**Kick-off: dry cleaning robot for solar tables**

Operators of solar parks in dry country lose output to dust and have no water to spare. They want a robot that spans a table from its lower to its upper edge, rolls along the row and sweeps the glass dry. We'll sell 200 a year, each cut to the customer's table.

**Must fit**
- Tables two portrait modules deep. Modules are 2278 x 1134 x 35 mm with a 20 mm seam, 4576 mm in all.
- Two purlins, 41 x 60 mm, 1400 mm apart under each row of modules. Tables stand 400 mm apart.
- Slope 10 to 30 degrees; rows climb up to 20 degrees; steps of up to 10 mm between modules.

**Must do**
- Sweep the glass over its full depth in one pass, at 12 m/min or more.
- Run 1.2 hours and clean 800 m on a charge. There is no site power, so it recharges within a sunny day.
- Park without covering any module, and stay put in a 35 m/s gust along the row.
- Stop by itself at an open edge, or if one end is held back.
- Work in dust, dew and rain from -10 to 50 °C, with the electrics at IP65.

**Handling**
- Robot and everything we add to the table: under 100 kg together.
- Under 5.5 m long, delivered in one piece.
- Worn parts are changed on site with hand tools. Someone on the ground can stop it.

**Money and means**
- Works cost below €4,500.
- We are a sheet-metal and machining shop. No single tool may cost more than €3,000, and two fitters build each robot.

# The design

## What the slope and the climb ask

I size for 80 kg on the wheels, more than the robot alone should weigh.

- Climbing 20 degrees: 80 x 9.81 x sin 20 = 268 N.
- Brush drag: 6 N m at a radius of 71 mm = 85 N. Together 353 N, or 21 N m at 120 mm wheels.
- Sliding down a 30 degree table: 392 N, or 196 N on each of two upper guides.
- One wheel, with the middle pair unloaded: 785 / 4 = 196 N.
- Gust: 766 Pa x 1.1 m² x 1.5 = about 1.25 kN.

## Main choices

| Question | Chosen | Rejected | Why |
|---|---|---|---|
| Beam | Two sawn slot profiles, 4612 long | Welded frame | A new table depth would need a new welding jig |
| Brush | Two rollers, bearing at the seam | One roller | On a 40 x 1.5 tube it sags 27 mm over 4.56 m, but 1.7 mm over 2.28 m; the bristles press only 5.5 mm |
| Travel drive | One motor, two shaft lines | A motor at each end | A second motor and driver cost more and must be kept in step |
| Upper guides | Driven | Idle | See below |

## Six wheels from one motor

The wheels run on the module frames, in three pairs 2250 mm apart. Each is 80 mm wide: the middle pair must cover the seam and two 11 mm frame lips, 42 mm, with room for side play.

The shafts between stations are 20 x 3 aluminium tubes. With all 24 N m on one line, shared by three wheels while the upper guide runs light, they twist 6 and 3 degrees. The top wheel then lags 9 mm at its rim, which is harmless over 4.6 m.

With a 30 degree slope and a 20 degree climb, the wheels press with only 639 N. They would need a friction coefficient of 353 / 639 = 0.55. The upper guides press on the table's edge with another 369 N. Driving them 1:1 through mitre gears, at wheel diameter, cuts the need to 0.35.

| Drive | Needed | Motor and gears give |
|---|---|---|
| Travel | 21 N m | 0.38 x 75 x 0.85 = 24 N m, 48 peak, 40 rpm |
| Brush | 6 N m | 0.38 x 20 x 0.85 = 6.5 N m, 150 rpm |
| Travel brake | 16 N m | 0.6 x 75 = 45 N m |

Both 120 W motors sit at the lower end. Two gear trains lie in one case, in two planes, and use the same three gears of 24, 66 and 30 teeth. At peak a travel idler loads its pin with 3.3 kN. On the pin that carries two idlers, that acts 19 mm from the shoulder: 63 N m, or 80 MPa in 20 mm.

At 150 rpm, eight bristle rows strike every 12.6 mm of travel. Each stroke touches about 55 mm, so a line under the bristles is swept about four times.

## Staying on the table

Four pins reach 40 mm under the frames and pass 15 mm below them, which leaves room for a 10 mm step. Three slotted steel angles bridge each gap. Three more at each row end form a bay, where rubber buffers stop the robot with its brush 197 mm past the last module. The table's purlins must run on 600 mm there to carry it.

In the dock an 11.8 mm bolt enters a post on a purlin. With the guides' play its lever is 6 + 11.5 + 2.5 = 20 mm, so the gust bends it with 25 N m: 155 MPa.

Ultrasonic switches watch the frame edge. The lower ones hang on arms of the guide brackets, past the guide wheels and 165 mm ahead of the travel wheels. The webs of the bridge rails have slots only where a module's frame or a buffer's bracket lies behind them, so these switches never look through one. A gyro stops travel when one end lags 50 mm; the guides bind at about 121.

## Power and leads

A 25.6 V, 12 Ah battery holds 307 Wh, which is 1.28 h at 240 W. Three 35 W panels on the beam refill it in about three hours of full sun. A trailing cable would need site power and could snag.

Battery, drivers, charger and control board sit in a lidded box at the upper end. Most leads run in clips inside the rails, and all from outside enter through glands in the floor. No cable crosses a moving joint. Two stop buttons, one on the hood within reach from the ground at low tables, cut all drives.

## Making 200 a year

Dies for castings break the tool limit, so sheet, bar and profile carry the design.

| Family | Material | Process and what it asks |
|---|---|---|
| Rails, cross members | 6063 profile | Sawn, jig-drilled |
| Carriage plates, hangers, hood, covers, box | 5052 sheet | Laser, brake; bend reliefs |
| Gear plate, end plate, brush stand | 6061, 10 mm | Laser, then milled seats |
| Wheel hubs | 6063 | Own extrusion, sawn; constant section |
| Tyres | EPDM | Cured on the hubs; grooves to grip |
| Axles, brush stubs | Stainless 303 | Turned, seats ground |
| Link shafts | 6061 tube | Sawn, cross-drilled |
| Spur gears | C45 | Hobbed, hardened |
| Lower guide brackets | S355 | Laser, brake, zinc and powder |
| Bridge rails | Galvanised DX51D | Laser, brake |

Bent hangers can't hold two bearing bores in line. They carry bought self-aligning flange units; on the wheel lines, rigid 6004 bearings sit only at the two machined plates that close the beam. Motors, bearings, seals, brush sections, battery, drivers and charger are bought; the control board is our own.

## Building and servicing it

1. Screw the rails and cross members together on a flat jig.
2. Mount the lower carriage, the gear plate with its motors, and the gears.
3. Slide on link shafts and the next carriages, then clamp the slit sleeves.
4. Fit the end plate, upper guides, brush, lower guides and sensors.
5. Fit box, lock, harness, covers, panels, hood and lid.
6. On site, bolt on the bridges, bays and lock post, set the robot down and screw in the four pins.

A brush roller drops out after two screws. A wheel is two halves held by two screws, changed with its axle in place. Changing a motor means opening the gear case.

## Check against the brief

| Target | Verdict |
|---|---|
| Full glass depth | **Missed.** The bristles leave 73 mm at the seam, including about 15 mm of glass on each side, and up to 17.5 mm where the robot hangs on the modules, 2 mm lower than at a bridge; 1.5 mm is also missed at each outer edge, 3.5 mm at the upper one when it hangs so, and 1 mm between brush sections. The last tufts of each section must fan out, by 20 mm toward the seam and 5 mm the other way. The widest would spread the bristles of a 14 mm tuft over 34 mm, so how many bristles they need has to be worked out, and their sweep and added drag are to be tested |
| 12 m/min | Met: 40 rpm x 0.377 m = 15 m/min |
| 1.2 h, 800 m | 1.28 h and over 1000 m on paper, but 240 W is what the motors give at their shafts: at full load, losses over 6 per cent miss 1.2 h. A row climbs one way only, so the mean draw out and back has to be worked out; above 307 / 1.2 = 256 W the battery must grow. Motor losses to be tested |
| Recharge in a day | About 3 h of full sun; dusty panels to be tested |
| 20 degree climb | 21 of 24 N m before rolling drag, a thin margin; drag and grip in dew to be tested |
| 10 mm step | A wheel line asks 260 N more, 613 N on the climb against 800 peak. On a 30 degree slope it also asks more grip, (353 + 0.66 x 320) / (639 + 369) = 0.56; to be tested, and if wet tyres give less, such steps need ramps |
| No module covered | Met seen from above, by about 60 mm in the dock; a low sun can still cast a shadow |
| 35 m/s gust | Bolt 155 MPa, but 188 if the tyres slip on a 20 degree row and its 268 N pull adds to the gust. Stainless 303 may yield at 190, so the bolt must be thicker or of stronger steel; post, purlin, guides and uplift to be tested |
| Stop at an open edge | To be tested. It stops within 23 mm, and the sensors lead the wheels by 165 at the lower end and 80 at the upper, which leaves 142 and 57. Inside the lower guide wheels they would lead by only 25, and leave 2. So far ahead, the lower ones look over the frame where a row bends down by more than about 16 / 165, or 5.5 degrees, and stop the robot there; to be tested |
| One end held back | To be tested |
| IP65 | To be tested |
| -10 to 50 °C | To be tested. A plain battery charges only from 0 to 45 °C, and would miss both ends. This one heats itself and takes charge up to 60 °C, about the most that such cells allow, and the charger suits it. To warm its 2.9 kg from -10 to 5 °C takes about 2.9 x 1 x 15 = 44 kJ, a quarter of an hour at 50 W. On a 50 °C day the box may warm by no more than 60 - 50 = 10 °C, still to be measured. The battery heats itself only on charge, so a run may start at -10 °C, where the cells give less; for 1.2 h they may lose no more than 1 - 1.2 / 1.28 = 6 per cent, to be tested |
| Under 100 kg | **Missed.** Estimated at 80 kg, and nearer 88 when summed piece by piece; to be weighed. The longer purlins add about 14 kg and count too: 102 kg. Their added ends must be aluminium, about 5 kg, for 93 with one gap bridged, before their joints, the pull switch and any strengthening; the joints have to be worked out and the whole summed again |
| Under 5.5 m | Met: 4.82 m over the guide wheels |
| Hand tools, ground-level stop | Met for brush and wheels. A lower guide wheel slides off once its circlip is out; an upper one is pressed on and needs a puller, still to be tried on site. **The stop is missed on higher tables:** its button is in reach only where the table's lower edge stands below head height. Higher tables need a pull switch under the gear plate, with a rod down to hand height; its mounting, its lead and the rod's way past the table's posts have to be worked out |
| €4,500 | Not costed; served by one travel motor, shared gears, bent hangers and bought bearing units. Parts and the two fitters' hours must be costed before release, and the hub's extrusion die and three tyre moulds priced against €3,000 each |

The brush motor has only 8 per cent in hand, so deeper bristle pressure is limited. If the gyro fails and one end is held, four wheels slipping at 60 N each put (2 x 2250 + 2 x 4500) x 60 / 365 = 2.2 kN on an upper and a lower guide. The upper spindle stands that at 91 MPa. The upper hangers, lower brackets and mitre drive aren't proved for it. They must be worked out for this load plus the robot's pull down the slope, and strengthened where they fall short.

The model that follows doesn't have the fanned tufts, the aluminium purlin ends, the pull switch, the stronger lock bolt or any such strengthening yet. Its release waits for them all, for the costing, and for the proof of hangers, brackets and mitre drive.

design.py (build123d, millimetres) builds the pieces and their assembly, and ends with product, the parts list, where each made piece names the folder of its shop programs. Its other words: bodies: what moves as one, the first standing still; joins: how the copies of a body hold; joints: a tree, each at 0 in the pose drawn; lifts_off: kept on by its weight, or free to be pulled out; stops: copies that meet at the end of a range; couples: gears, screws, belts and cables; plucks: bent aside at the tip; cables: drawn only; order: each copy with the way it comes from, and how far; show: about six seconds of the product at work; stands: false if it is held, hung or bolted down; mounted: what a wall, door or bench holds; yearly: how many are made in a year; spec: the ratings, loads, sizes and flows of such a product; drives: what moves each axis; tools: tool points with their payload. Part 1 of 5:

FILE: design.py
import math
from collections import defaultdict, namedtuple
from functools import cache

from build123d import *


# A dry cleaning robot that spans a solar table two modules deep and rolls along the row.
# x runs along the row from the brush axis, y up the table from its lower edge, z from the track that the wheels stand on.

# ---- The table that it works on
MODULE_L, MODULE_W, MODULE_T, FRAME_WALL = 2278, 1134, 35, 2
SEAM = 20  # between the two rows of modules
TABLE = 2 * MODULE_L + SEAM
MID = TABLE / 2
TABLE_GAP = 400  # between two tables, where the bridge rails lie
PURLIN_W, PURLIN_H, PURLIN_WALL, PURLIN_PITCH = 41, 60, 2, 1400
ROWS = (MODULE_L / 2, TABLE - MODULE_L / 2)
BRIDGE_T, BRIDGE_W, BRIDGE_LAP = 2, 36, 200
BRIDGE_LAP_W = 22  # over the modules the flange stops short of the cells
BRIDGE_SLOT, BRIDGE_SLOT_PITCH, BRIDGE_SLOT_Y = (25, 9), 50, 11
BRIDGE_BOLTS, BRIDGE_BOLT_Z = (30, 80), -20  # from a module's corner
MODULE_Z = -BRIDGE_T
TRACK_Z = PURLIN_H + MODULE_T + BRIDGE_T
PURLIN_Z = MODULE_Z - MODULE_T - PURLIN_H / 2

# ---- Standard sizes
PITCH = {3: 0.5, 4: 0.7, 5: 0.8, 6: 1, 8: 1.25, 10: 1.5, 12: 1.5, 16: 1.5, 18: 1, 20: 1.5, 22: 1.5}
CLEAR = {3: 3.4, 4: 4.5, 5: 5.5, 6: 6.6, 8: 9, 10: 10.5}
CLINCH_HOLE, STANDOFF_HOLE = {4: 5.4, 5: 6.4, 6: 8.7}, {3: 4.2, 4: 7.1}  # self-clinching nuts and standoffs, by thread
Bearing = namedtuple("Bearing", "bore outside width ring")  # all 2RS with C3 clearance, greased for life
B6004, B6201 = Bearing(20, 42, 12, 27), Bearing(12, 32, 10, 18.4)
Circlip = namedtuple("Circlip", "groove slot thick lug back hole wide gap")
CIRCLIP = {20: Circlip(19, 1.3, 1.2, 4, 2.6, 2, 4, 3.6), 12: Circlip(11.5, 1.1, 1, 3.3, 1.8, 1.7, 3.4, 3.3)}  # DIN 471
BORE_CIRCLIP = {42: Circlip(44.5, 1.85, 1.75, 5.9, 4.1, 2.5, 5, 7.1), 32: Circlip(33.7, 1.3, 1.2, 5.4, 3.2, 2.5, 5, 6.6)}  # DIN 472
Key = namedtuple("Key", "width length in_shaft in_hub")
KEY = {20: Key(6, 20, 3.5, 2.8), 15: Key(5, 20, 3, 2.3), 12: Key(4, 12, 2.5, 1.8)}  # DIN 6885 A, by shaft
# Of each bearing only the ring that turns is tight
SEAT_20, SEAT_12 = 20.01, 12.01  # k6, under inner rings that turn, and under keyed hubs
FIT_20, FIT_12 = 19.99, 11.99  # g6, under inner rings that stand still
TIGHT_42, TIGHT_32 = 41.98, 31.98  # N7, round outer rings that turn
SEAT_42, SEAT_32 = 42, 32  # J7, a light press round outer rings that stand still
SLIDE_20 = 19.98  # h7, where a wheel, flange unit or sleeve grips
SLIP_20 = 19.95  # ends that lie in the fork of a roller
LEAD = 0.5  # lead-in chamfer
EDGE_BREAK = 0.2  # on the cut edges of pieces that are too large to tumble: milled on the two plates, brushed by hand on sheet and tube
TAIL = 3  # shaft beyond a circlip's face
CENTRE_D = 4  # centre holes, 60 degrees

# ---- Beam: two slot profiles 20 x 40 on edge, and four more lying flat between them
WIDTH, DECK_Z = 380, 205
SKIN, SKIN_R, CORNER_GAP = 1.5, 1.5, 0.2  # covers, hood, box and other light sheet
PROFILE, PROFILE_R, CORE_D = 20, 1.5, 4.2
SLOT_OPEN, SLOT_LIP, SLOT_WIDE, SLOT_NECK, SLOT_DEEP, SLOT_FLOOR = 6.2, 1.6, 11, 3.3, 6, 5.6  # slot 6, series 20
RAIL_X = WIDTH / 2 - SKIN - PROFILE / 2
RAIL_OUT, RAIL_IN = RAIL_X + PROFILE / 2, RAIL_X - PROFILE / 2
RAIL_Z = 165
RAIL_TOP, RAIL_BOTTOM = RAIL_Z + PROFILE, RAIL_Z - PROFILE
HIGH_SLOT, LOW_SLOT = RAIL_Z + PROFILE / 2, RAIL_Z - PROFILE / 2
STATION_PITCH, HANGER_W = 2250, 112
STATIONS = [MID + k * STATION_PITCH for k in (-1, 0, 1)]
RAIL_L = 2 * STATION_PITCH + HANGER_W
RAIL_START, RAIL_END = MID - RAIL_L / 2, MID + RAIL_L / 2
CROSS_AT = [side * k * STATION_PITCH / 3 for side in (-1, 1) for k in (1, 2)]  # from the middle
RAIL_THREAD, RAIL_SINK_D, KEY_HOLE_D = 18, 9.5, 5

# ---- Carriages
WHEEL_X, WHEEL_D, WHEEL_W, WHEEL_RIM_D = 135, 120, 80, 100
WHEEL_Z = WHEEL_D / 2
TYRE_SET = 0.3  # how far the weight flattens a tyre
TREAD_GROOVES, TREAD_PITCH, TREAD_W, TREAD_DEEP, TYRE_R = 3, 20, 4, 3, 3
# A travel wheel is two like halves, clamped on its axle, so that a worn one is changed in its fork with one hexagon key
RIM_T, HUB_BOSS_D, HUB_SPOKE_T, HUB_SPOKES, HUB_FILLET, HUB_JOINT, HUB_KEY_PLAY = 3, 38, 2.5, (12, 90, 168), 1.5, 1, 0.2
RIM_GROOVE_W, RIM_GROOVE_DEEP, RIM_GROOVE_IN = 3, 1, 5  # the rubber flows into grooves of each rim
RIM_FLUTES, RIM_SINK_DEEP, RIM_SINK_AT = 5, 1.5, 30  # on a half wheel they run lengthwise, and two sinks hold the tyre sideways
RIM_HOLE_D, RIM_HOLE_DEEP, RIM_HOLE_ANGLE = 8, 5, 15  # six holes carry the torque of an upper guide
CARRIAGE_T, CARRIAGE_R, CARRIAGE_LEG = 4, 5, 30
CARRIAGE_Z = RAIL_BOTTOM - CARRIAGE_T  # its underside
EAR_Y, EAR_W, EAR_L, RELIEF = 76, 28, 40, 6  # ears under the rails
FLANGE_HOLE_Y, FLANGE_HOLE_Z = -16, 124
HANGER_T, HANGER_R, HANGER_L, NOSE_R, CHEEK_HOLE_D = 5, 6.5, 90, 33, 50
HANGER_SLOT, HANGER_SLOT_AT, HANGER_SLOT_TILT = (26, 8), (21, 46), 40
HANGER_SCREWS = [(x, y) for x in (-30, 15) for y in (-25, 25)]  # outward from the axle
# The bent cheeks carry self-aligning flange units KFL004; only the bored plates at the beam's ends carry rigid bearings
OVAL_W, OVAL_BOLTS, OVAL_EAR_R, OVAL_HOLE_D, OVAL_T, OVAL_BOSS_D, OVAL_H = 55, 71, 9.5, 10, 8, 50, 15
OVAL_RING_D, OVAL_RING_H, OVAL_SET_Z, OVAL_SET_ANGLES = 28, 22, 18.5, (-60, 60)
BORE_D, SPIGOT_D = 48, 47.97  # where a bearing housing sits
HOUSING_STEP, HOUSING_FLANGE_D, HOUSING_LIP_D, HOUSING_PCD = 5, 68, 37, 58
SPIGOT_BORE_DEEP = HOUSING_STEP + 0.3  # in the gear plate: a housing bears on its flange alone, and its spigot clears the floor
BEARING_IN = HANGER_W / 2 - HANGER_T  # from a wheel's middle
BEARING_OUT = BEARING_IN + B6004.width
COLLAR_D, SPACER_BORE = 25, 20.1
AXLE_END, AXLE_KEY, WHEEL_KEY = 105, 92.5, 20
LINK_D, LINK_WALL, LINK_GAP = 20, 3, 3  # aluminium, so that it grows with the rails; the gaps take up errors of length
LINK_L = STATION_PITCH - 2 * (AXLE_END + LINK_GAP)
SLEEVE_D, SLEEVE_L, SLEEVE_BORE, SLEEVE_SLIT, SLEEVE_SINK_D, SLEEVE_SINK_R = 40, 50, 20.05, 2, 11, 15
SLEEVE_AT, SLEEVE_SCREW_Z = AXLE_END + LINK_GAP / 2, SLEEVE_L / 4
PINCH_Y, PINCH_SEAT, PINCH_SINK_D, CROSS_HOLE_D = 14.5, 6, 9.5, 6.2  # two M5 screws across the slit, and an M6 through the link shaft

# ---- Brush
BRUSH_D, BRUSH_Z = 142, 64  # at this setting, with the wheels on the frames, the tips press 5.5 into the glass, and about 2 where a module sags most
BRUSH_SET, BRUSH_SET_AT = 16, 6  # its three housings slide in slots: their length, and their middle from where a new brush is set
BRUSH_FLANGE_D, BRUSH_SPIGOT_D, BRUSH_BOLT_SPAN, LIP_T = 86, 47.9, 66, 2
BRUSH_SEAT = HOUSING_STEP + B6004.width  # from the flange's face to the lip
CORE_TUBE_D, CORE_WALL = 40, 1.5
ROLLER_START, ROLLER_END = -7, MID - 17
ROLLER_L = ROLLER_END - ROLLER_START
PLUG_HEAD, PLUG_SPIGOT, PLUG_D, PLUG_PIN_D = 20, 25, 36.5, 5
FORK_W, FORK_L, FORK_FLARE, FORK_BACK, FORK_HOLE_D, FORK_PLAY = 20, 18, 15, 15, 7, 1  # each end of a roller is a fork round its stub
ROLLER_SCREW, STUB_IN, PLUG_PIN_AT, CORE_L = FORK_L / 2, FORK_L - FORK_PLAY, PLUG_HEAD + PLUG_SPIGOT / 2, ROLLER_L - 2 * PLUG_HEAD
BRISTLE_L, BRISTLE_GAP, BRISTLE_TUBE_D, BRISTLE_RIB_D, BRISTLE_RIB_W, BRISTLE_ROWS, BRISTLE_TUFTS = 555, 5, 43, 52, 6.5, 8, 40
BRISTLES_AT = [(k - 1.5) * (BRISTLE_L + BRISTLE_GAP) for k in range(4)]  # each sleeve is screwed at its middle, and is free to grow
TAPPING_HOLE_D = 3.3
STAND_W, STAND_R, STAND_SCREW_X = BRUSH_FLANGE_D, 20, 24

# ---- Gear case at the lower end
PLATE_T, PLATE_BOTTOM, PLATE_TOP, PLATE_R = 10, 12, 250, 5
GEAR_FACE = RAIL_START - PLATE_T  # the gear plate's outer face; gears are placed outward from it
MODULE, PRESSURE_ANGLE, BACKLASH = 2, 20, 0.2
PINION_Z, IDLER_Z, OUTPUT_Z = 24, 66, 30
TOOTH_W, GEAR_L, PINION_HUB_D, OUTPUT_HUB_D = 12, 25, 30, 32
GEAR_FROM = 11
GEAR_TO = GEAR_FROM + GEAR_L
SET_SCREW_AT = (TOOTH_W + GEAR_L) / 2
IDLER_HOLE_D, IDLER_HOLE_R, IDLER_BOSS_D, LIP_6201_D, SHOULDER_12_D = 28, 42, 52, 27, 17
# The tooth forces on a travel idler add up, to 3.3 kN at the drive's peak: 80 MPa in its pin, and two thirds of the 6004's static rating
PIN_HOLE_D, PIN_SPIGOT_D, PIN_SPIGOT_L, PIN_FOOT_D, PIN_FOOT_L, PIN_SHOULDER_D, PIN_THREAD = 14, 14.03, 9.5, 35, 8, 26, 16
SEAL_D, SEAL_W, BRUSH_SEAL_W, SHIM_T = 35, 4, 7, 1
MOTOR_SQUARE, GEARHEAD_L, STATOR_L, MOTOR_PILOT_D, MOTOR_HOLES, MOTOR_SHAFT_D, MOTOR_SHAFT_L = 80, 72, 92, 50, 64, 15, 45
MOTOR_L, MOTOR_PLUG_L = {"travel": 215, "brush": 180}, 14  # the travel motor is longer by its brake
BRUSH_MOTOR_ANGLE = 53  # seen from the idler that it drives
CASE_W, CASE_H, CASE_Z, CASE_PILLAR = 346, 228, 131, 40
CASE_PILLARS = [(-68, 36), (68, 36), (-158, 125), (158, 125), (-100, 232), (60, 232)]
GASKET_T, GASKET_SET, GASKET_OUT, GASKET_IN = 5, 3.4, 4, 2.5  # nitrile sponge, free and squeezed; reach each side of the case's outside
CASE_DEEP = SKIN + CASE_PILLAR - GASKET_SET
# The case takes 150 g of NLGI 2 lithium gear grease and each mitre guard 30 g, topped up yearly through their nipples; it isn't drawn
CASE_NIPPLES = [(-WHEEL_X, GEAR_TO - TOOTH_W / 2), (-15, GEAR_FROM + TOOTH_W / 2), (WHEEL_X, GEAR_TO - TOOTH_W / 2)]  # under the output gears
NIPPLE_THREAD, CASE_VENT = 5.5, (-130, 200)
RELEASE_AT, RELEASE_L, RELEASE_ANGLE = 190, 170, 167  # the brake's hand lever: behind the motor's face, and toward the hood's far side

# ---- Lower guides
GUIDE_TOP, GUIDE_W, GUIDE_SHOULDER = -5, 28, -11
GUIDE_MID = GUIDE_TOP - GUIDE_W / 2
LOW_GUIDE_X, LOW_GUIDE_Y, LOW_GUIDE_D, LOW_HUB_D, LOW_TYRE_R = 230, -66, 105, 80, 8  # 11.5 of play between the guides at a bridge
DISH_D, DISH_DEEP = 72, 3
SPOKES, SPOKE_W, POCKET_IN, POCKET_OUT, POCKET_R, POCKET_DEEP = 6, 3, 20, 32, 3.5, 6
BRACKET_X = 198  # the face that it is bolted on by lies outside the wheels, so that it slides past them
BRACKET_FOOT_Z, BRACKET_TOP, BRACKET_ARM_Z, BRACKET_NOSE_R = 8, 139, 110, 15
BRACKET_FROM, BRACKET_TO, BRACKET_ARM_TO, BRACKET_GUSSET = -76, -10, 36, 20
PLATE_Y = RAIL_START - PLATE_T / 2  # the middle of the gear plate
BRACKET_BOLTS = [(PLATE_Y, FLANGE_HOLE_Z - k * 40) for k in range(3)] + [(STATIONS[0] + FLANGE_HOLE_Y, FLANGE_HOLE_Z)]
BRACKET_T, BRACKET_R, BRACKET_THREAD = 4, 8, 14
BRACKET_CLOSES, BRACKET_OPENS = 20, 5  # for a shallower and a deeper table
SPINDLE_THREAD, SPINDLE_COLLAR_D, THREAD_RELIEF, TOMMY_D = 20, 22, (7.6, 3), 5

# ---- Upper guides, driven from the wheel lines by mitre gears
END_FACE = RAIL_END + PLATE_T  # the end plate's outer face
MITRE_Z, MITRE_DISTANCE, MITRE_L, MITRE_FACE, MITRE_HUB_D = 20, 34, 19, 9, 32
TOP_GUIDE_Y, MITRE_SEAT = END_FACE + MITRE_DISTANCE, WHEEL_Z - MITRE_DISTANCE
# The block's neck reaches down into the cupped hub, so that the bearings stand 32 apart and the lower one lies in the tyre's plane.
# With one end of the beam held fast and all other wheels slipping, a guide bears 2.2 kN: 2.4 on that 6201, of 3.1 static, and 91 MPa in the spindle
CUP_D, CUP_WEB, CUP_BOSS_D, CUP_BOSS_L, WEB_HOLE_D, WEB_HOLE_R, WEB_HOLES = 82, 7, 28, 16, 18, 28, 6
CUP_FLOOR, SPINDLE_SPACER = GUIDE_TOP - GUIDE_W + CUP_WEB, 5
BLOCK_W, BLOCK_L, BLOCK_R, BLOCK_H = 60, 58, 3, 25
BLOCK_LIP, BLOCK_GROOVE = CUP_FLOOR + SPINDLE_SPACER, MITRE_SEAT - SPINDLE_SPACER  # the bearings lie between a lip and a circlip
NECK_D, NECK_END = 44, BLOCK_LIP - LIP_T
BLOCK_HOLE_Z, BLOCK_SCREW_X, BLOCK_DOWEL_X, DOWEL_D, DOWEL_L = 12, 21, 9, 4, 12
DIAMOND_D, DIAMOND_LAND, DIAMOND_W = 3.97, 1, 2.8  # a dowel places each block and a diamond pin clocks it, which gives 0.06 either way between them
DIAMOND_HEAD, DIAMOND_HOLE, DIAMOND_SHANK = 7.5, 3, 3.01  # its shank is p6, and its head is caught between the plate and the floor of the block's hole
GUARD_BOTTOM, GUARD_TOP, GUARD_NIPPLE_Y, GUARD_NIPPLE_Z = 2, 86, 14, 42
GUARD_GAP = 1  # beside the block and to the end plate: room for bends and powder, and the bed of its sealant
HOUSING_RECESS_D = HOUSING_FLANGE_D + 1
END_WINDOW, END_WINDOW_R, END_WINDOW_PITCH, END_WINDOW_Z, END_HOLE_D = (60, 60), 12, 75, 138, 40
# Four bolts tie the end plate to the cheeks of the upper hangers, which so take the pull of the guides
TIE_BOLTS = [(x + side * HANGER_SLOT_AT[0], WHEEL_Z + HANGER_SLOT_AT[1]) for x in (-WHEEL_X, WHEEL_X) for side in (-1, 1)]

# ---- Retainers against wind: four pins on legs of the two plates
# They reach 40 under the frames and pass 15 below them. As they lie beside the wheels, they clear steps of 10 and kinks of 15 degrees
RETAINER_X, RETAINER_Z, RETAINER_D, RETAINER_L, RETAINER_HOLE_AT = 115, -62, 20, 58, 48
RETAINERS_AT = [(side * RETAINER_X, RETAINER_Z) for side in (-1, 1)]
LEG_W, LEG_EYE = 50, 14  # on the gear plate; metal round a retainer's screw
LEG_RELIEF, LEG_RELIEF_W, LEG_RELIEF_Z = 4, 50, -21  # the heads of the bridge's bolts pass here when the guides are set wide
END_LEG_IN, END_LEG_OUT = 50, 80  # on the end plate the legs go round the upper guides

# ---- A bay on three more bridge rails at each end of the row: the dock at -x, and at +x the one where the robot turns back
ROW_END = TABLE_GAP / 2 + MODULE_W  # the row is drawn two modules long
BAY_END = ROW_END + TABLE_GAP + BRIDGE_LAP  # the purlins run on so far, and a bearer across them carries the ends of the rails
BEARER_X, BEARER_L, BEARER_WALL, BEARER_BOLT_Y = BAY_END - BRIDGE_SLOT_PITCH / 2, MODULE_L - 2 * BRIDGE_T, 2, MODULE_L / 2 - BRIDGE_SLOT_Y
BEARER_R = 1  # the corners of the tube, as extruded
ACCESS_D = 12  # a screw in a tube clamps one wall only, and goes in by a hole in the other
# The leading retainers run against two rubber buffers. The brush is then 197 past the last module, and the wheels 197 short of the rails' ends
BUFFER_D, BUFFER_L, BUFFER_PLATE, BUFFER_STUD, BUFFER_Y = 25, 20, 2, 18, 22
CHOCK_X, CHOCK_W, CHOCK_LEG, CHOCK_T, CHOCK_TOP, CHOCK_BOTTOM = ROW_END + 458, 90, 38, 3, -6, -80  # its bolts lie at the ends of two slots
TRAVEL = CHOCK_X - CHOCK_W / 2 - BUFFER_L - RETAINER_D / 2 - RETAINER_X  # each way from the bridge

# ---- Storm lock: in the dock a push rod on the far rail shoots a bolt through a post on a purlin
# A gust of 35 m/s along the row puts 1.25 kN on it: 150 MPa in the bolt, and 2.3 kN on each screw of the post
LOCK_OUT, LOCK_GAP, LOCK_STROKE = 25, 6, 30  # its axis from the rail; its guide from the post, which the play of the guides widens by 11.5 at most
LOCK_BORE, LOCK_BAR, LOCK_GUIDE_L, LOCK_GUIDE_SCREWS = 12, 2 * PROFILE, 60, (10, 50)
LOCK_BOLT_D, LOCK_BOLT_L, LOCK_BOLT_THREAD, LOCK_TOMMY_AT = 11.8, 95, 12, 70
PUSH_ROD_FROM, PUSH_ROD_L, PUSH_ROD_W, PUSH_ROD_BUSH, PUSH_ROD_NUT, PUSH_ROD_STUD, PUSH_ROD_EAR = LOCK_BOLT_L + 5, 105, 22, 20, 10, 10, 14
PUSH_ROD_SCREWS = (PUSH_ROD_FROM - PUSH_ROD_EAR / 2, PUSH_ROD_FROM + PUSH_ROD_L + PUSH_ROD_EAR / 2)
POST_T, POST_HEAD_W, POST_FOOT_W, POST_EYE = 5, 40, 90, (34, 20)
POST_X, POST_Y = -(TRAVEL + RAIL_OUT + LOCK_OUT), ROWS[1] - (PURLIN_PITCH - PURLIN_W) / 2
POST_SCREWS = [((POST_HEAD_W - POST_FOOT_W) / 2 + u * 33, PURLIN_Z + v * 15) for u in (-1, 1) for v in (-1, 1)]  # x from the eye
LOCK_Y = POST_Y + POST_T + LOCK_GAP

# ---- Edge sensors: ultrasonic, ahead of the wheels either way. They stand 40 from the table's edge and switch at 80
SENSOR_X = {"lower": 300, "upper": 215}  # the lower ones lie past the guide wheels
SENSOR_Y, SENSOR_Z, SENSOR_D, SENSOR_L, SENSOR_THREAD, SENSOR_NUT_T = -39, -18, 18, 41, 32, 4
SENSOR_OUTLET_R, SENSOR_OUTLET_Z = 12, 36.5  # the lead leaves sideways
SENSOR_LEVELS = {"lower": (SENSOR_Z,), "upper": (SENSOR_Z, RETAINER_Z)}  # the home switches look under the frames, and see only a bay's chock
HOLDER_T, HOLDER_W, HOLDER_Y, HOLDER_SCREW_X, HOLDER_THREAD, END_EAR_H = 2, 30, -44, 9, 8, 20
HOLDER_SEAT, HOLDER_ARM_W = {"lower": BRACKET_FOOT_Z, "upper": PLATE_BOTTOM}, 20  # the lower holders hang under arms of the guide brackets
HOLDER_SCREWS = {end: [side * x + k * HOLDER_SCREW_X for side in (-1, 1) for k in (-1, 1)] for end, x in SENSOR_X.items()}
GROMMET_X, GROMMET_Y, GROMMET_HOLE = 60, -2, 12

# ---- Hood, covers and charging panels
HOOD_FROM, HOOD_TO, HOOD_TOP, HOOD_BOTTOM, HOOD_SKIRT_Z, HOOD_RETURN = -75, 300, 280, 3, 142, 12
HOOD_SCREW_Y = 203
# One pair of pins holds its free end down, in notches of the gear plate. The other hooks behind the plate, so that the hood
# stays on the slope without its screws until it is lifted by HOOD_LIFT
HOOD_PIN_D, HOOD_PIN_L, HOOD_PINS, HOOD_LIFT = 5, 8, [(PLATE_Y, 222), (RAIL_START + 3, 211)], 3.75
HOOD_NOTCH_DEEP, HOOD_NOTCH_FROM, HOOD_NOTCH_TO = 8, 212, 228.5
HOOD_STOP_AT = (70, 230)  # a stop button in its far side, within reach from the ground at low tables only
STOP_BOX_W, STOP_BOX_DEEP, STOP_BOX_RIM, STOP_BOX_WALL = 64, 58, 44, 2.5  # a sealed box round its contacts
STOP_BOX_SCREWS, STOP_BOX_SINK, STOP_BOX_THREAD = [(x, y) for x in (-26, 26) for y in (-26, 26)], 10, 10
RELEASE_WINDOW_AT, RELEASE_WINDOW_D = (RAIL_START + RELEASE_AT, 225), 50  # in the same side, over the brake's lever
COVER_ROOM, COVER_SCREW_PITCH = 925, 380
COVER_L, COVER_END_H = COVER_ROOM - 1, 18
PANEL_L, PANEL_W, PANEL_T, PANEL_PITCH = 650, 2 * RAIL_OUT, DECK_Z - RAIL_TOP, 655
PANELS = [HOOD_TO + COVER_ROOM + (k + 0.5) * PANEL_PITCH for k in range(3)]
COVERS = [PANELS[1] + side * (3 * PANEL_PITCH + COVER_ROOM) / 2 for side in (-1, 1)]
PANEL_BOX, PANEL_BOX_X, PANEL_BOX_Y, PANEL_BOX_Z = (40, 50, 13), 120, -180, RAIL_TOP + 8  # junction box
CLIP_W, CLIP_LIP, CLIP_BOTTOM, CLIP_Y, CLIP_SCREW_Z = 16, 10, 166, 165, 193

# ---- Control box
BOX_L, BOX_RIM, LID_TOP, LID_H, LID_GAP = 490, 316.5, 325, 18, 2
BOX_Y = COVERS[1] + COVER_ROOM / 2 + BOX_L / 2
BOX_DEEP = BOX_RIM - RAIL_TOP
LID_OUT = LID_GAP + SKIN  # how far the lid stands out from the box
LID_GASKET_T, LID_GASKET_W = 10, 12  # sponge, squeezed to 7
LATCH_HOLES, LATCH_BAIL, LATCH_PIVOT, LATCH_BAIL_PIVOT, LATCH_WIRE = (-10, -28), 26.75, (0, 7), (-6, 5), 2.5  # toggle latch 60
CATCH_HOLES = [(7, -4), (7, 4)]
CATCH_Z = LID_TOP - LID_H + SKIN
BAIL_TILT = math.degrees(math.asin(LID_OUT / LATCH_BAIL))
LATCH_Z = CATCH_Z + LATCH_WIRE / 2 - LATCH_BAIL * math.cos(math.radians(BAIL_TILT)) - LATCH_BAIL_PIVOT[0]

# ---- Inside the box; places are from its middle
BOX_SCREWS = [(x, y) for x in (-RAIL_X, RAIL_X) for y in (-215, 215)]
GLAND_Y, REAR_GLAND_Y = -215, TABLE - GROMMET_Y - BOX_Y
GLANDS = {"travel": (20, -150, GLAND_Y), "brush": (20, 150, GLAND_Y), "panels": (16, 86, GLAND_Y), "hood stop": (12, -86, GLAND_Y),
          "lower left": (12, -118, GLAND_Y), "lower right": (12, 118, GLAND_Y), "lock": (12, -58, GLAND_Y),
          "upper left": (12, -GROMMET_X, REAR_GLAND_Y), "upper right": (12, GROMMET_X, REAR_GLAND_Y),
          "home left": (12, -20, REAR_GLAND_Y), "home right": (12, 20, REAR_GLAND_Y)}
VENT = (12, 0, GLAND_Y)
RING_T, RING_SET, RING_D, GLAND_THREAD = 1.5, 1.2, {12: 16, 16: 20, 20: 25, 22: 29}, 8  # sealing rings: free, squeezed, and outside by thread
WALL_Z, STOP_X, ISOLATOR_X, AERIAL_X, SWITCH_HOLE, AERIAL_HOLE = 258, 125, -125, -50, 22.3, 12.2  # on the rear wall
SHELF_W, SHELF_FROM, SHELF_TO, SHELF_T, SHELF_STANDOFF, STANDOFF_THREAD = 340, -182, 194, 2, 12, 6
SHELF_Z = RAIL_TOP + SHELF_STANDOFF + SHELF_T  # top of the equipment plate
SHELF_SCREWS = [(side * x, y) for side in (-1, 1) for x, y in ((160, -172), (100, 80), (160, 184))]
BATTERY, BATTERY_Y = (181, 167, 77), 80
BATTERY_PORTS = {"plus": (-70, -68), "minus": (70, -68), "thermistor": (55, -68), "probe": (70, 44)}
TRAY_H, TRAY_SCREWS = 25, [(x, y) for x in (-72, 72) for y in (-65, 65)]
TRAY_W, TRAY_L = BATTERY[0] + 1 + 2 * SKIN, BATTERY[1] + 1 + 2 * SKIN
PAD_T, PAD_SET, PAD_W = 4, 2.8, 10  # a frame of sponge, free and squeezed
BATTERY_Z = SHELF_Z + SKIN + PAD_SET
STRAP_W, STRAP_SPAN, STRAP_FOOT, STRAP_H = 30, TRAY_L + 2, 18, BATTERY_Z + BATTERY[2] - SHELF_Z + SKIN
STRAP_SCREW_Y = STRAP_SPAN / 2 + STRAP_FOOT - 6
Unit = namedtuple("Unit", "size ports")  # a bought module: its body, and the sockets on top of it
UNIT_EAR, UNIT_FOOT, SOCKET_H = 10, 3, 8
DRIVER = Unit((60, 76, 27), {"motor": (0, -26), "plus": (-18, 26), "minus": (-4, 26), "signal": (18, 26)})
CHARGER = Unit((54, 110, 32), {"panels": (14, -44), "plus": (-16, -44), "minus": (-2, -44), "probe": (-16, 44), "remote": (14, 44)})
CONTACTOR = Unit((40, 46, 44), {"in": (0, 14), "travel": (-12, -14), "brush": (12, -14), "coil": (12, 0)})
FUSE = Unit((24, 50, 24), {"in": (0, -16), "charge": (0, 2), "out": (0, 16)})
BUS = Unit((30, 100, 14), {f"{pole} {k + 1}": (x, 40 - 20 * k) for pole, x in (("plus", -7), ("minus", 7)) for k in range(5)})
UNITS = {"travel driver": (DRIVER, -135, -110), "brush driver": (DRIVER, 135, -110), "charger": (CHARGER, 137, 80),
         "contactor": (CONTACTOR, -135, 0), "fuse": (FUSE, -135, 100), "bus": (BUS, -83, -90)}
BOARD, BOARD_R, BOARD_Y, BOARD_PILLAR, BOARD_HOLE_D = (120, 90, 1.6), 3, -125, 8, 3.2
BOARD_SCREWS = [(x, y) for x in (-55, 55) for y in (-40, 40)]
BOARD_PORTS = {"lower left": (-40, -38), "upper left": (-24, -38), "upper right": (24, -38), "lower right": (40, -38),
               "travel driver": (-53, -14), "brush driver": (53, -14), "supply": (-40, 37), "coil": (-53, 22),
               "stop": (-53, 8), "hood stop": (-53, -28), "thermistor": (34, 38), "aerial": (48, 13),
               "home left": (-8, -38), "home right": (8, -38), "lock": (11, 38)}

# ---- Harness
MOTOR_CABLE, PANEL_CABLE, LEAD_D, POWER_WIRE, CABLE_BEND = 9, 6, 4, 4, 3.3  # diameters; bend radius in diameters
MOTOR_LANE, PANEL_LANE = (160.5, LOW_SLOT), (152, LOW_SLOT + 2.5)  # x, z along a rail
SENSOR_LANE, LOCK_LANE = (153, LOW_SLOT - 3), (149.5, LOW_SLOT - 1)
HARNESS_CLIPS = [480 + k * 560 for k in range(7)]


def toward(point, length, angle):
    return point[0] + length * math.cos(math.radians(angle)), point[1] + length * math.sin(math.radians(angle))


def bearing_to(start, end):
    return math.degrees(math.atan2(end[1] - start[1], end[0] - start[0]))


# Gear centres, as x and z: each idler is one centre distance from a wheel line, and as far from the brush
OUTPUT_DISTANCE, PINION_DISTANCE = MODULE * (IDLER_Z + OUTPUT_Z) / 2, MODULE * (IDLER_Z + PINION_Z) / 2
BRUSH_AT = (0, BRUSH_Z)
WHEELS_AT = {1: (WHEEL_X, WHEEL_Z), -1: (-WHEEL_X, WHEEL_Z)}
IDLER_RISE = math.degrees(math.acos(math.dist(BRUSH_AT, WHEELS_AT[1]) / 2 / OUTPUT_DISTANCE))
IDLER_X, IDLER_H = toward(BRUSH_AT, OUTPUT_DISTANCE, bearing_to(BRUSH_AT, WHEELS_AT[1]) + IDLER_RISE)
IDLERS_AT = {1: (IDLER_X, IDLER_H), -1: (-IDLER_X, IDLER_H)}
TRAVEL_MOTOR_AT = (0, IDLER_H + math.sqrt(PINION_DISTANCE**2 - IDLER_X**2))
BRUSH_MOTOR_AT = toward(IDLERS_AT[1], PINION_DISTANCE, BRUSH_MOTOR_ANGLE)
MOTOR_SCREWS = [(x + u * MOTOR_HOLES / 2, z + v * MOTOR_HOLES / 2)
                for x, z in (TRAVEL_MOTOR_AT, BRUSH_MOTOR_AT) for u in (-1, 1) for v in (-1, 1)]
RAIL_SCREWS = [(x, z) for x in (-RAIL_X, RAIL_X) for z in (LOW_SLOT, HIGH_SLOT)]
# The brush's slots are chords about its idler: it is let down by up to 9.5 for more pressure or for wear, and the centre distance stays within 0.2
SET_ANGLE = bearing_to(IDLERS_AT[1], BRUSH_AT) + 90 + math.degrees(math.asin(BRUSH_SET_AT / OUTPUT_DISTANCE))


def housing_screws(centre, first=270):
    return [toward(centre, HOUSING_PCD / 2, first + 120 * k) for k in range(3)]


def brush_bolts(centre):
    return [toward(toward(centre, BRUSH_SET_AT, SET_ANGLE), side * BRUSH_BOLT_SPAN / 2, SET_ANGLE + 90) for side in (-1, 1)]


# Shafts lie along z, with keyways and cross holes toward +x. steps: diameter, from, to; circlips: shaft size,
# the face that it holds, and the side that it lies on; keys: shaft size, middle; taps: places of M6 cross holes
Shaft = namedtuple("Shaft", "steps circlips keys taps", defaults=[(), ()])
HUB_FACE = WHEEL_W / 2
AXLE_FACE, STUB_FACE = GEAR_FACE - STATIONS[0], GEAR_FACE - ROLLER_START  # the gear plate's face, along each
STUB_COLLAR = STUB_FACE + HOUSING_STEP
MITRE_BACK = END_FACE - STATIONS[2]
MIDDLE_GAP = MID - ROLLER_END
DRIVE_AXLE = Shaft(
    [(SEAT_20, AXLE_FACE - GEAR_TO - TAIL, AXLE_FACE + HOUSING_STEP), (COLLAR_D, AXLE_FACE + HOUSING_STEP, -HUB_FACE), (SLIDE_20, -HUB_FACE, AXLE_END)],
    [(20, AXLE_FACE - GEAR_TO, -1)], [(20, AXLE_FACE - GEAR_FROM - GEAR_L / 2), (20, WHEEL_KEY), (20, AXLE_KEY)])
MIDDLE_AXLE = Shaft([(SLIDE_20, -AXLE_END, AXLE_END)], [(20, -HUB_FACE, -1)], [(20, -AXLE_KEY), (20, WHEEL_KEY), (20, AXLE_KEY)])
UPPER_AXLE = Shaft(
    [(SLIDE_20, -AXLE_END, HUB_FACE), (COLLAR_D, HUB_FACE, BEARING_IN), (SEAT_20, BEARING_IN, MITRE_BACK),
     (SEAT_12, MITRE_BACK, MITRE_BACK + MITRE_L + TAIL)],
    [(20, BEARING_OUT, 1), (12, MITRE_BACK + MITRE_L, 1)], [(20, -AXLE_KEY), (20, WHEEL_KEY), (12, MITRE_BACK + MITRE_L / 2)])
DRIVE_STUB = Shaft(
    [(SEAT_20, STUB_FACE - GEAR_TO - TAIL, STUB_COLLAR), (COLLAR_D, STUB_COLLAR, -FORK_PLAY), (SLIP_20, -FORK_PLAY, STUB_IN)],
    [(20, STUB_FACE - GEAR_TO, -1)], [(20, STUB_FACE - GEAR_FROM - GEAR_L / 2)], taps=[ROLLER_SCREW])
MIDDLE_STUB = Shaft(
    [(SLIP_20, -MIDDLE_GAP - STUB_IN, -B6004.width), (SEAT_20, -B6004.width, 0), (SLIP_20, 0, MIDDLE_GAP + STUB_IN)],
    [(20, -B6004.width, -1), (20, 0, 1)], taps=[-MIDDLE_GAP - ROLLER_SCREW, MIDDLE_GAP + ROLLER_SCREW])
END_COLLAR = STUB_FACE + BRUSH_SEAT
END_STUB = Shaft(
    [(SEAT_20, STUB_COLLAR - TAIL, END_COLLAR), (COLLAR_D, END_COLLAR, -FORK_PLAY), (SLIP_20, -FORK_PLAY, STUB_IN)],
    [(20, STUB_COLLAR, -1)], taps=[ROLLER_SCREW])
TOP_BEARINGS = (BLOCK_LIP, BLOCK_GROOVE - B6201.width)
UPPER_SPINDLE = Shaft(
    [(SEAT_12, CUP_FLOOR - CUP_BOSS_L - TAIL, BLOCK_LIP + B6201.width), (SHOULDER_12_D, BLOCK_LIP + B6201.width, TOP_BEARINGS[1]),
     (SEAT_12, TOP_BEARINGS[1], MITRE_SEAT + MITRE_L + TAIL)],
    [(12, CUP_FLOOR - CUP_BOSS_L, -1), (12, MITRE_SEAT + MITRE_L, 1)], [(12, CUP_FLOOR - CUP_BOSS_L / 2), (12, MITRE_SEAT + MITRE_L / 2)])
LOW_BEARINGS = GUIDE_SHOULDER - 2 * B6201.width
LOWER_SPINDLE = Shaft(
    [(FIT_12, LOW_BEARINGS - TAIL, GUIDE_SHOULDER), (SHOULDER_12_D, GUIDE_SHOULDER, GUIDE_TOP), (SPINDLE_COLLAR_D, GUIDE_TOP, BRACKET_FOOT_Z),
     (10, BRACKET_FOOT_Z, BRACKET_FOOT_Z + SPINDLE_THREAD)], [(12, LOW_BEARINGS, -1)])
TOMMY_Z = (GUIDE_TOP + BRACKET_FOOT_Z) / 2
TRAVEL_IDLER_AT = GEAR_TO - TOOTH_W
DOUBLE_PIN, SINGLE_PIN = (
    Shaft([(PIN_SPIGOT_D, -PIN_SPIGOT_L, 0), (PIN_FOOT_D, 0, PIN_FOOT_L), (PIN_SHOULDER_D, PIN_FOOT_L, seat), (FIT_20, seat, GEAR_TO + TAIL)],
          [(20, GEAR_TO, 1)])
    for seat in (GEAR_FROM, TRAVEL_IDLER_AT))

ABOVE, BELOW = (Align.CENTER, Align.CENTER, Align.MIN), (Align.CENTER, Align.CENTER, Align.MAX)


# ---- Features that many pieces share
def folded(plane, thickness, radius, *corners):
    """The section of a bent sheet, through the corners of its middle line."""
    points = [Vector(corner) for corner in corners]
    lefts = [Vector(0, 0, 1).cross(end - start).normalized() for start, end in zip(points, points[1:])]
    mitres = [(a + b) * (thickness / 2 / (1 + a.dot(b))) for a, b in zip(lefts[:1] + lefts, lefts + lefts[-1:])]
    with BuildSketch(plane) as section:
        Polygon(*[point - mitre for point, mitre in zip(points, mitres)], *[point + mitre for point, mitre in zip(points, mitres)][::-1], align=None)
        for point, mitre, before, after in zip(points[1:], mitres[1:], lefts, lefts[1:]):
            inward = mitre if before.cross(after).Z > 0 else -mitre
            fillet(section.vertices().sort_by_distance(point + inward)[0], radius)
            fillet(section.vertices().sort_by_distance(point - inward)[0], radius + thickness)
    return section.sketch


def turned(*corners):
    """Half the section of a round piece, from its corners as diameter and height."""
    with BuildSketch(Plane.XZ) as section:
        Polygon(*[(d / 2, z) for d, z in corners], align=None)
    return section.sketch


def rims(builder, *circles):
    """The round edges about the z axis that have these diameters and heights."""
    return [edge for edge in builder.edges().filter_by(GeomType.CIRCLE)
            if any(abs(edge.radius - d / 2) < 0.002 and (edge.arc_center - Vector(0, 0, z)).length < 0.002 for d, z in circles)]


def point_of(d):
    """How far a drill's point runs ahead of its full diameter."""
    return d / 2 / math.tan(math.radians(118 / 2))


def blind_hole(d, depth, thread=0, thread_depth=0):
    """The room of a drilled hole, down from z = 0; its mouth may be tapped."""
    mouth = [(thread, 0), (thread, -thread_depth), (d, -thread_depth)] if thread else [(d, 0)]
    with BuildPart() as room:
        revolve(turned((0, 0), *mouth, (d, -depth), (0, -depth - point_of(d))), axis=Axis.Z)
    return room.part


def tap_drill(size):
    return round(size - PITCH[size], 1)


def tapped_hole(size, depth):
    return blind_hole(tap_drill(size), depth + 3 * PITCH[size], size, depth)


def keyed_bore(size):
    with BuildSketch() as bore:
        Circle(size / 2)
        Rectangle(size / 2 + KEY[size].in_hub, KEY[size].width, align=(Align.MIN, Align.CENTER))
    return bore.sketch


def pan(width, length, sides, ends, which=(-1, 1)):
    """Light sheet folded up round a floor at z = 0; outside sizes. The sides run on past the ends and close the corners."""
    bend = SKIN + SKIN_R
    x, y = (width - SKIN) / 2, (length - SKIN) / 2
    back = -length / 2 + (bend if -1 in which else 0)
    across = [(-y, ends), (-y, SKIN / 2)] if -1 in which else [(back, SKIN / 2)]
    with BuildPart() as tray:
        extrude(folded(Plane.XZ.offset(-back), SKIN, SKIN_R, (-x, sides), (-x, SKIN / 2), (x, SKIN / 2), (x, sides)),
                amount=length / 2 - bend - back, dir=(0, 1, 0))
        extrude(folded(Plane.YZ, SKIN, SKIN_R, *across, (y, SKIN / 2), (y, ends)), amount=width / 2 - bend, both=True)
        with Locations((-x, 0, bend), (x, 0, bend)):
            Box(SKIN, length, sides - bend, align=ABOVE)
        with Locations(*[(0, end * y, bend) for end in which]):
            Box(width - 2 * (SKIN + CORNER_GAP), SKIN, ends - bend, align=ABOVE)
    return tray.part


def cut_edges(builder, thickness):
    """The straight edges along the narrow faces that the laser leaves on a sheet, but not those inside a closed corner."""
    def is_open(face, edge):
        beyond = (edge @ 0.5 - face.center()).normalized() + face.normal_at()
        return edge.length > 2 * thickness + 0.01 and not builder.part.is_inside(edge @ 0.5 + beyond * 2 * CORNER_GAP)

    narrow = [face for face in builder.faces().filter_by(GeomType.PLANE) if face.area < thickness * face.outer_wire().length / 2
              and any(abs(edge.length - thickness) < 0.01 for edge in face.edges())]
    return list(dict.fromkeys(edge for face in narrow for edge in face.edges().filter_by(GeomType.LINE) if is_open(face, edge)))


def ring(outside, bore, length):
    with BuildPart() as tube:
        Cylinder(outside / 2, length, align=ABOVE)
        Hole(bore / 2)
    return tube.part


def bore_groove(size):
    """The room of a bore circlip, up from z = 0."""
    return ring(BORE_CIRCLIP[size].groove, size - 1, BORE_CIRCLIP[size].slot)


def shaft(sizes, centres=True):
    """A stepped shaft with its lead-ins, circlip grooves, keyways, cross holes and centre holes."""
    first, last = sizes.steps[0], sizes.steps[-1]
    shoulders = [(max(a[0], b[0]), a[2]) for a, b in zip(sizes.steps, sizes.steps[1:]) if abs(a[0] - b[0]) > 1]
    with BuildPart() as piece:
        for d, start, end in sizes.steps:
            with Locations((0, 0, start)):
                Cylinder(d / 2, end - start, align=ABOVE, rotation=(0, 0, 90))
        chamfer(rims(piece, (first[0], first[1]), (last[0], last[2]), *shoulders), LEAD)
        for size, face, side in sizes.circlips:
            with Locations((0, 0, min(face, face + side * CIRCLIP[size].slot))):
                add(ring(size + 1, CIRCLIP[size].groove, CIRCLIP[size].slot), mode=Mode.SUBTRACT)
        for size, middle in sizes.keys:
            with BuildSketch(Plane((size / 2 - KEY[size].in_shaft, 0, middle), x_dir=(0, 0, 1), z_dir=(1, 0, 0))):
                SlotOverall(KEY[size].length, KEY[size].width)
            extrude(amount=KEY[size].width, mode=Mode.SUBTRACT)
        for place in sizes.taps:
            with Locations(Plane((0, 0, place), z_dir=(1, 0, 0))):
                Hole(6 / 2)
        if centres:
            with Locations(Plane((0, 0, first[1]), z_dir=(0, 0, 1)), Plane((0, 0, last[2]), z_dir=(0, 0, -1))):
                Cone(CENTRE_D / 2, 0, CENTRE_D / 2 / math.tan(math.radians(30)), align=ABOVE, mode=Mode.SUBTRACT)
    return piece.part

def spur_outline(teeth):
    """Involute teeth as a hob leaves them, with a gap on the x axis."""
    pitch, angle = MODULE * teeth / 2, math.radians(PRESSURE_ANGLE)
    half_gap, tip_r = (math.pi * MODULE / 2 + BACKLASH) / 2, MODULE / 4
    round_deep = 1.25 * MODULE - tip_r  # centre of the hob's rounded tip
    round_at = half_gap - round_deep * math.tan(angle) - tip_r / math.cos(angle)

    def cut_at(across, deep, normal):
        """Where a point of the hob, with its face at that slope, touches the gear."""
        ahead = deep / math.tan(normal)
        turn = (across - ahead) / pitch + math.atan2(ahead, pitch - deep)
        return toward((0, 0), math.hypot(ahead, pitch - deep), math.degrees(turn))

    root = [cut_at(round_at + tip_r * math.cos(n), round_deep + tip_r * math.sin(n), n) for n in (math.pi / 2, math.pi / 4, angle)]
    flank = root[-1:] + [cut_at(half_gap - k * MODULE * math.tan(angle), k * MODULE, angle) for k in (0.5, 0, -0.5, -1.05)]
    with BuildSketch() as gap:
        with BuildLine() as side:
            ThreePointArc(*root)
            Spline(*flank)
            mirror(side.line, about=Plane.XZ)
            Line(root[0], (root[0][0], -root[0][1]))
            Line(flank[-1], (flank[-1][0], -flank[-1][1]))
        make_face()
    with BuildSketch() as outline:
        Circle(pitch + MODULE)
        with PolarLocations(0, teeth):
            add(gap.sketch, mode=Mode.SUBTRACT)
    return outline.sketch


# ---- Beam
def profile_section():
    """Slot profile 20 x 40, on edge: six slots, two cores and a hollow between them."""
    half, wall = PROFILE / 2, 1.8
    slot = [(SLOT_OPEN / 2, 0), (SLOT_OPEN / 2, -SLOT_LIP), (SLOT_WIDE / 2, -SLOT_LIP), (SLOT_WIDE / 2, -SLOT_NECK), (SLOT_FLOOR / 2, -SLOT_DEEP)]
    waist = half - SLOT_WIDE / 2 - SLOT_LIP
    hollow = [(SLOT_FLOOR / 2, SLOT_DEEP), (SLOT_FLOOR / 2 + SLOT_DEEP - waist, waist), (half - wall, waist)]
    hollow += [(x, -y) for x, y in reversed(hollow)]
    with BuildSketch() as section:
        RectangleRounded(PROFILE, 2 * PROFILE, PROFILE_R)
        with Locations(Location((0, PROFILE), 0), Location((0, -PROFILE), 180),
                       *[Location((side * half, y), -side * 90) for side in (-1, 1) for y in (-half, half)]):
            Polygon(*slot, *[(-x, y) for x, y in reversed(slot)], align=None, mode=Mode.SUBTRACT)
        Polygon(*hollow, *[(-x, y) for x, y in reversed(hollow)], align=None, mode=Mode.SUBTRACT)
        with GridLocations(0, PROFILE, 1, 2):
            Circle(CORE_D / 2, mode=Mode.SUBTRACT)
    return section.sketch


def profile(length):
    """A length of profile along z, its cores tapped M5 at both ends."""
    with BuildPart() as bar:
        extrude(profile_section(), amount=length / 2, both=True)
        with Locations(*[(0, y, z) for y in (-PROFILE / 2, PROFILE / 2) for z in (-length / 2, length / 2)]):
            Hole(5 / 2, RAIL_THREAD)
    return bar.part


RAIL_HOLES = [at + end * PROFILE / 2 for at in CROSS_AT for end in (-1, 1)]


@cache
def make_rail():
    with BuildPart() as rail:
        add(profile(RAIL_L))
        with Locations(*[Plane((PROFILE / 2, PROFILE / 2, z), z_dir=(1, 0, 0)) for z in RAIL_HOLES]):
            Hole(KEY_HOLE_D / 2)  # the key reaches the screws of the cross members through these
    return rail.part


@cache
def make_cross_member():
    return profile(2 * RAIL_IN)


# ---- Carriages
def carriage_plate(ears):
    """Lies under both rails, top at z = 0; its turned-down ends stiffen it."""
    x, flat = (WIDTH - CARRIAGE_T) / 2, WIDTH / 2 - CARRIAGE_T - CARRIAGE_R
    with BuildPart() as plate:
        extrude(folded(Plane.XZ, CARRIAGE_T, CARRIAGE_R, (-x, -CARRIAGE_LEG), (-x, -CARRIAGE_T / 2), (x, -CARRIAGE_T / 2), (x, -CARRIAGE_LEG)),
                amount=HANGER_W / 2, both=True)
        with BuildSketch():
            for side in (-1, 1):
                for end in ears:
                    with Locations((side * (RAIL_OUT - EAR_L / 2), end * (EAR_Y + EAR_W / 2 - EAR_L / 2))):
                        RectangleRounded(EAR_L, EAR_L, CARRIAGE_T)
                    with Locations((side * RAIL_OUT, end * (HANGER_W / 2 - RELIEF))):
                        Rectangle(2 * (RAIL_OUT - flat), 2 * RELIEF, mode=Mode.SUBTRACT)
        extrude(amount=-CARRIAGE_T)
        with BuildSketch():
            with Locations(*[(side * RAIL_OUT, end * (HANGER_W + RELIEF) / 2) for side in (-1, 1) for end in ears]):
                SlotCenterToCenter(2 * (RAIL_OUT - flat), RELIEF)  # bend reliefs
            with Locations(*[(side * RAIL_X, end * EAR_Y) for side in (-1, 1) for end in ears],
                           *[(side * (WHEEL_X + u), v) for side in (-1, 1) for u, v in HANGER_SCREWS]):
                Circle(CLEAR[5] / 2)
        extrude(amount=-CARRIAGE_T, mode=Mode.SUBTRACT)
        with Locations(Plane((0, FLANGE_HOLE_Y, FLANGE_HOLE_Z - RAIL_BOTTOM), z_dir=(1, 0, 0))):
            Hole(CLINCH_HOLE[5] / 2)
    return plate.part


@cache
def make_end_carriage_plate(brushed=True):
    with BuildPart() as plate:
        add(carriage_plate([1]))
        with Locations(*[(side * GROMMET_X, GROMMET_Y - STATIONS[0]) for side in (-1, 1)]):
            Hole(GROMMET_HOLE / 2)
        if brushed:
            chamfer(cut_edges(plate, CARRIAGE_T), EDGE_BREAK)
    return plate.part


@cache
def make_middle_carriage_plate(brushed=True):
    with BuildPart() as plate:
        add(carriage_plate([-1, 1]))
        with GridLocations(2 * STAND_SCREW_X, 0, 2, 1):
            Hole(CLEAR[5] / 2)
        if brushed:
            chamfer(cut_edges(plate, CARRIAGE_T), EDGE_BREAK)
    return plate.part


HANGER_H = CARRIAGE_Z - WHEEL_Z


def oval(r):
    """A flange of that radius, with an ear round each bolt of a flange unit."""
    slope = math.degrees(math.acos((r - OVAL_EAR_R) / (OVAL_BOLTS / 2)))
    side = [toward((OVAL_BOLTS / 2, 0), OVAL_EAR_R, slope), toward((0, 0), r, slope)]
    side += [(-x, y) for x, y in reversed(side)]
    with BuildSketch() as flange:
        Polygon(*side, *[(-x, -y) for x, y in side], align=None)
        Circle(r)
        with GridLocations(OVAL_BOLTS, 0, 2, 1):
            Circle(OVAL_EAR_R)
    return flange.sketch


@cache
def make_hanger():
    """A fork over one wheel, about its axle; +x is outward."""
    y, top = (HANGER_W - HANGER_T) / 2, HANGER_H - HANGER_T / 2
    with BuildPart() as hanger:
        extrude(folded(Plane.YZ, HANGER_T, HANGER_R, (-y, -NOSE_R - 1), (-y, top), (y, top), (y, -NOSE_R - 1)), amount=HANGER_L / 2, both=True)
        with BuildSketch(Plane.XZ):
            add(oval(NOSE_R))
            Rectangle(HANGER_L, HANGER_H, align=(Align.CENTER, Align.MIN))
            Circle(CHEEK_HOLE_D / 2, mode=Mode.SUBTRACT)
            for side in (-1, 1):
                with Locations((side * HANGER_SLOT_AT[0], HANGER_SLOT_AT[1])):
                    SlotOverall(*HANGER_SLOT, rotation=side * HANGER_SLOT_TILT, mode=Mode.SUBTRACT)
            with GridLocations(OVAL_BOLTS, 0, 2, 1):
                Circle(8 / 2, mode=Mode.SUBTRACT)  # for clinch studs
        extrude(amount=HANGER_W / 2, both=True, mode=Mode.INTERSECT)
        with Locations(*[(x, y, HANGER_H) for x, y in HANGER_SCREWS]):
            Hole(5 / 2, HANGER_T)
    return hanger.part


@cache
def make_bearing_housing():
    """Holds a 6004 against its lip; the spigot is at z = 0. The plain holes serve on the gear plate, the tapped ones in the end plate."""
    step = HOUSING_STEP
    with BuildPart() as housing:
        revolve(turned((SEAT_42, 0), (SPIGOT_D, 0), (SPIGOT_D, step), (HOUSING_FLANGE_D, step), (HOUSING_FLANGE_D, 2 * step),
                       (SPIGOT_D, 2 * step), (SPIGOT_D, 3 * step), (HOUSING_LIP_D, 3 * step), (HOUSING_LIP_D, B6004.width),
                       (SEAT_42, B6004.width)), axis=Axis.Z)
        chamfer(rims(housing, (SEAT_42, 0), (SPIGOT_D, 0), (SPIGOT_D, 3 * step), (HOUSING_FLANGE_D, step), (HOUSING_FLANGE_D, 2 * step)), LEAD)
        with Locations(*housing_screws((0, 0), 0)):
            Hole(CLEAR[4] / 2)
        with Locations(*housing_screws((0, 0), 180)):
            Hole(4 / 2)
    return housing.part


def rim_keys(d, width, driven):
    """The grooves and holes of a guide's rim, which its tyre fills. Each rim is blasted and given a bonding primer before the rubber is cured on it."""
    with BuildPart() as keys:
        with Locations(*[(0, 0, side * (width / 2 - RIM_GROOVE_IN) - RIM_GROOVE_W / 2) for side in (-1, 1)]):
            add(ring(d + 1, d - 2 * RIM_GROOVE_DEEP, RIM_GROOVE_W))
        if driven:
            with PolarLocations(d / 2, WEB_HOLES, start_angle=RIM_HOLE_ANGLE):
                add(blind_hole(RIM_HOLE_D, RIM_HOLE_DEEP), rotation=(0, 90, 0))
    return keys.part


def tyre(outside, inside, width, keys, shoulder=TYRE_R):
    with BuildPart() as band:
        Cylinder(outside / 2, width)
        fillet(band.edges().filter_by(GeomType.CIRCLE), shoulder)
        Hole(inside / 2)
        add(keys)
    return band.part


HUB_SCREW = Plane((PINCH_Y, PINCH_SEAT, 0), x_dir=(1, 0, 0), z_dir=(0, 1, 0))  # its key goes in through the tread's middle groove
RIM_SINKS = [Plane((0, WHEEL_RIM_D / 2 - RIM_SINK_DEEP, end * RIM_SINK_AT), z_dir=(0, 1, 0)) for end in (-1, 1)]


def rim_flutes():
    pitch = 180 / (RIM_FLUTES + 1)
    with BuildSketch() as flutes:
        with PolarLocations(WHEEL_RIM_D / 2, RIM_FLUTES, pitch, RIM_FLUTES * pitch):
            Rectangle(2 * RIM_GROOVE_DEEP, RIM_GROOVE_W)
    return flutes.sketch


def wheel_hub_section():
    """Half a boss and half a rim on three spokes, extruded. The axle's key lies in the joint between two halves."""
    with BuildSketch() as section:
        Circle(WHEEL_RIM_D / 2)
        Circle(WHEEL_RIM_D / 2 - RIM_T, mode=Mode.SUBTRACT)
        Circle(HUB_BOSS_D / 2)
        for angle in HUB_SPOKES:
            Rectangle((WHEEL_RIM_D - RIM_T) / 2, HUB_SPOKE_T, rotation=angle, align=(Align.MIN, Align.CENTER))
        fillet([corner for corner in section.vertices() if corner.Y > HUB_JOINT], HUB_FILLET)
        Circle(20 / 2, mode=Mode.SUBTRACT)
        Rectangle(20 + 2 * KEY[20].in_hub, KEY[20].width + HUB_KEY_PLAY, mode=Mode.SUBTRACT)
        add(rim_flutes(), mode=Mode.SUBTRACT)
        with Locations((0, HUB_JOINT / 2)):
            Rectangle(2 * WHEEL_RIM_D, WHEEL_RIM_D, align=(Align.CENTER, Align.MAX), mode=Mode.SUBTRACT)
    return section.sketch


@cache
def make_wheel_hub():
    """One half; its screw goes into the thread of the other."""
    with BuildPart() as hub:
        extrude(wheel_hub_section(), amount=WHEEL_W / 2, both=True)
        with Locations(HUB_SCREW, *RIM_SINKS):
            Cylinder(PINCH_SINK_D / 2, WHEEL_D / 2, align=ABOVE, mode=Mode.SUBTRACT)
        with Locations(HUB_SCREW):
            Hole(CLEAR[5] / 2, PINCH_SEAT)
        with Locations(Plane((-PINCH_Y, 0, 0), z_dir=(0, -1, 0))):
            Hole(5 / 2, HUB_BOSS_D / 2)
    return hub.part


@cache
def make_wheel_tyre():
    """One half, cured on its half of the hub."""
    with BuildPart() as keys:
        extrude(rim_flutes(), amount=WHEEL_W / 2, both=True)
        with Locations(*RIM_SINKS):
            Cylinder(PINCH_SINK_D / 2, 2 * RIM_SINK_DEEP, align=ABOVE)
    with BuildPart() as band:
        add(tyre(WHEEL_D + 2 * TYRE_SET, WHEEL_RIM_D, WHEEL_W, keys.part))
        with BuildSketch(Plane.XZ):
            with Locations((WHEEL_D / 2, 0)):
                with GridLocations(0, TREAD_PITCH, 1, TREAD_GROOVES):
                    SlotOverall(2 * TREAD_DEEP, TREAD_W)
        revolve(axis=Axis.Z, mode=Mode.SUBTRACT)
        split(bisect_by=Plane((0, HUB_JOINT / 2, 0), z_dir=(0, 1, 0)))
        with Locations(HUB_SCREW):
            Hole(PINCH_SINK_D / 2)
    return band.part


GEAR_SPACER_L = GEAR_FROM + HOUSING_STEP - B6004.width


@cache
def make_gear_spacer():
    with BuildPart() as spacer:
        add(ring(COLLAR_D, SPACER_BORE, GEAR_SPACER_L))
        chamfer(spacer.edges().filter_by(GeomType.CIRCLE), 0.3)
    return spacer.part


@cache
def make_drive_axle():
    return shaft(DRIVE_AXLE)


@cache
def make_middle_axle():
    return shaft(MIDDLE_AXLE)


@cache
def make_upper_axle():
    return shaft(UPPER_AXLE)
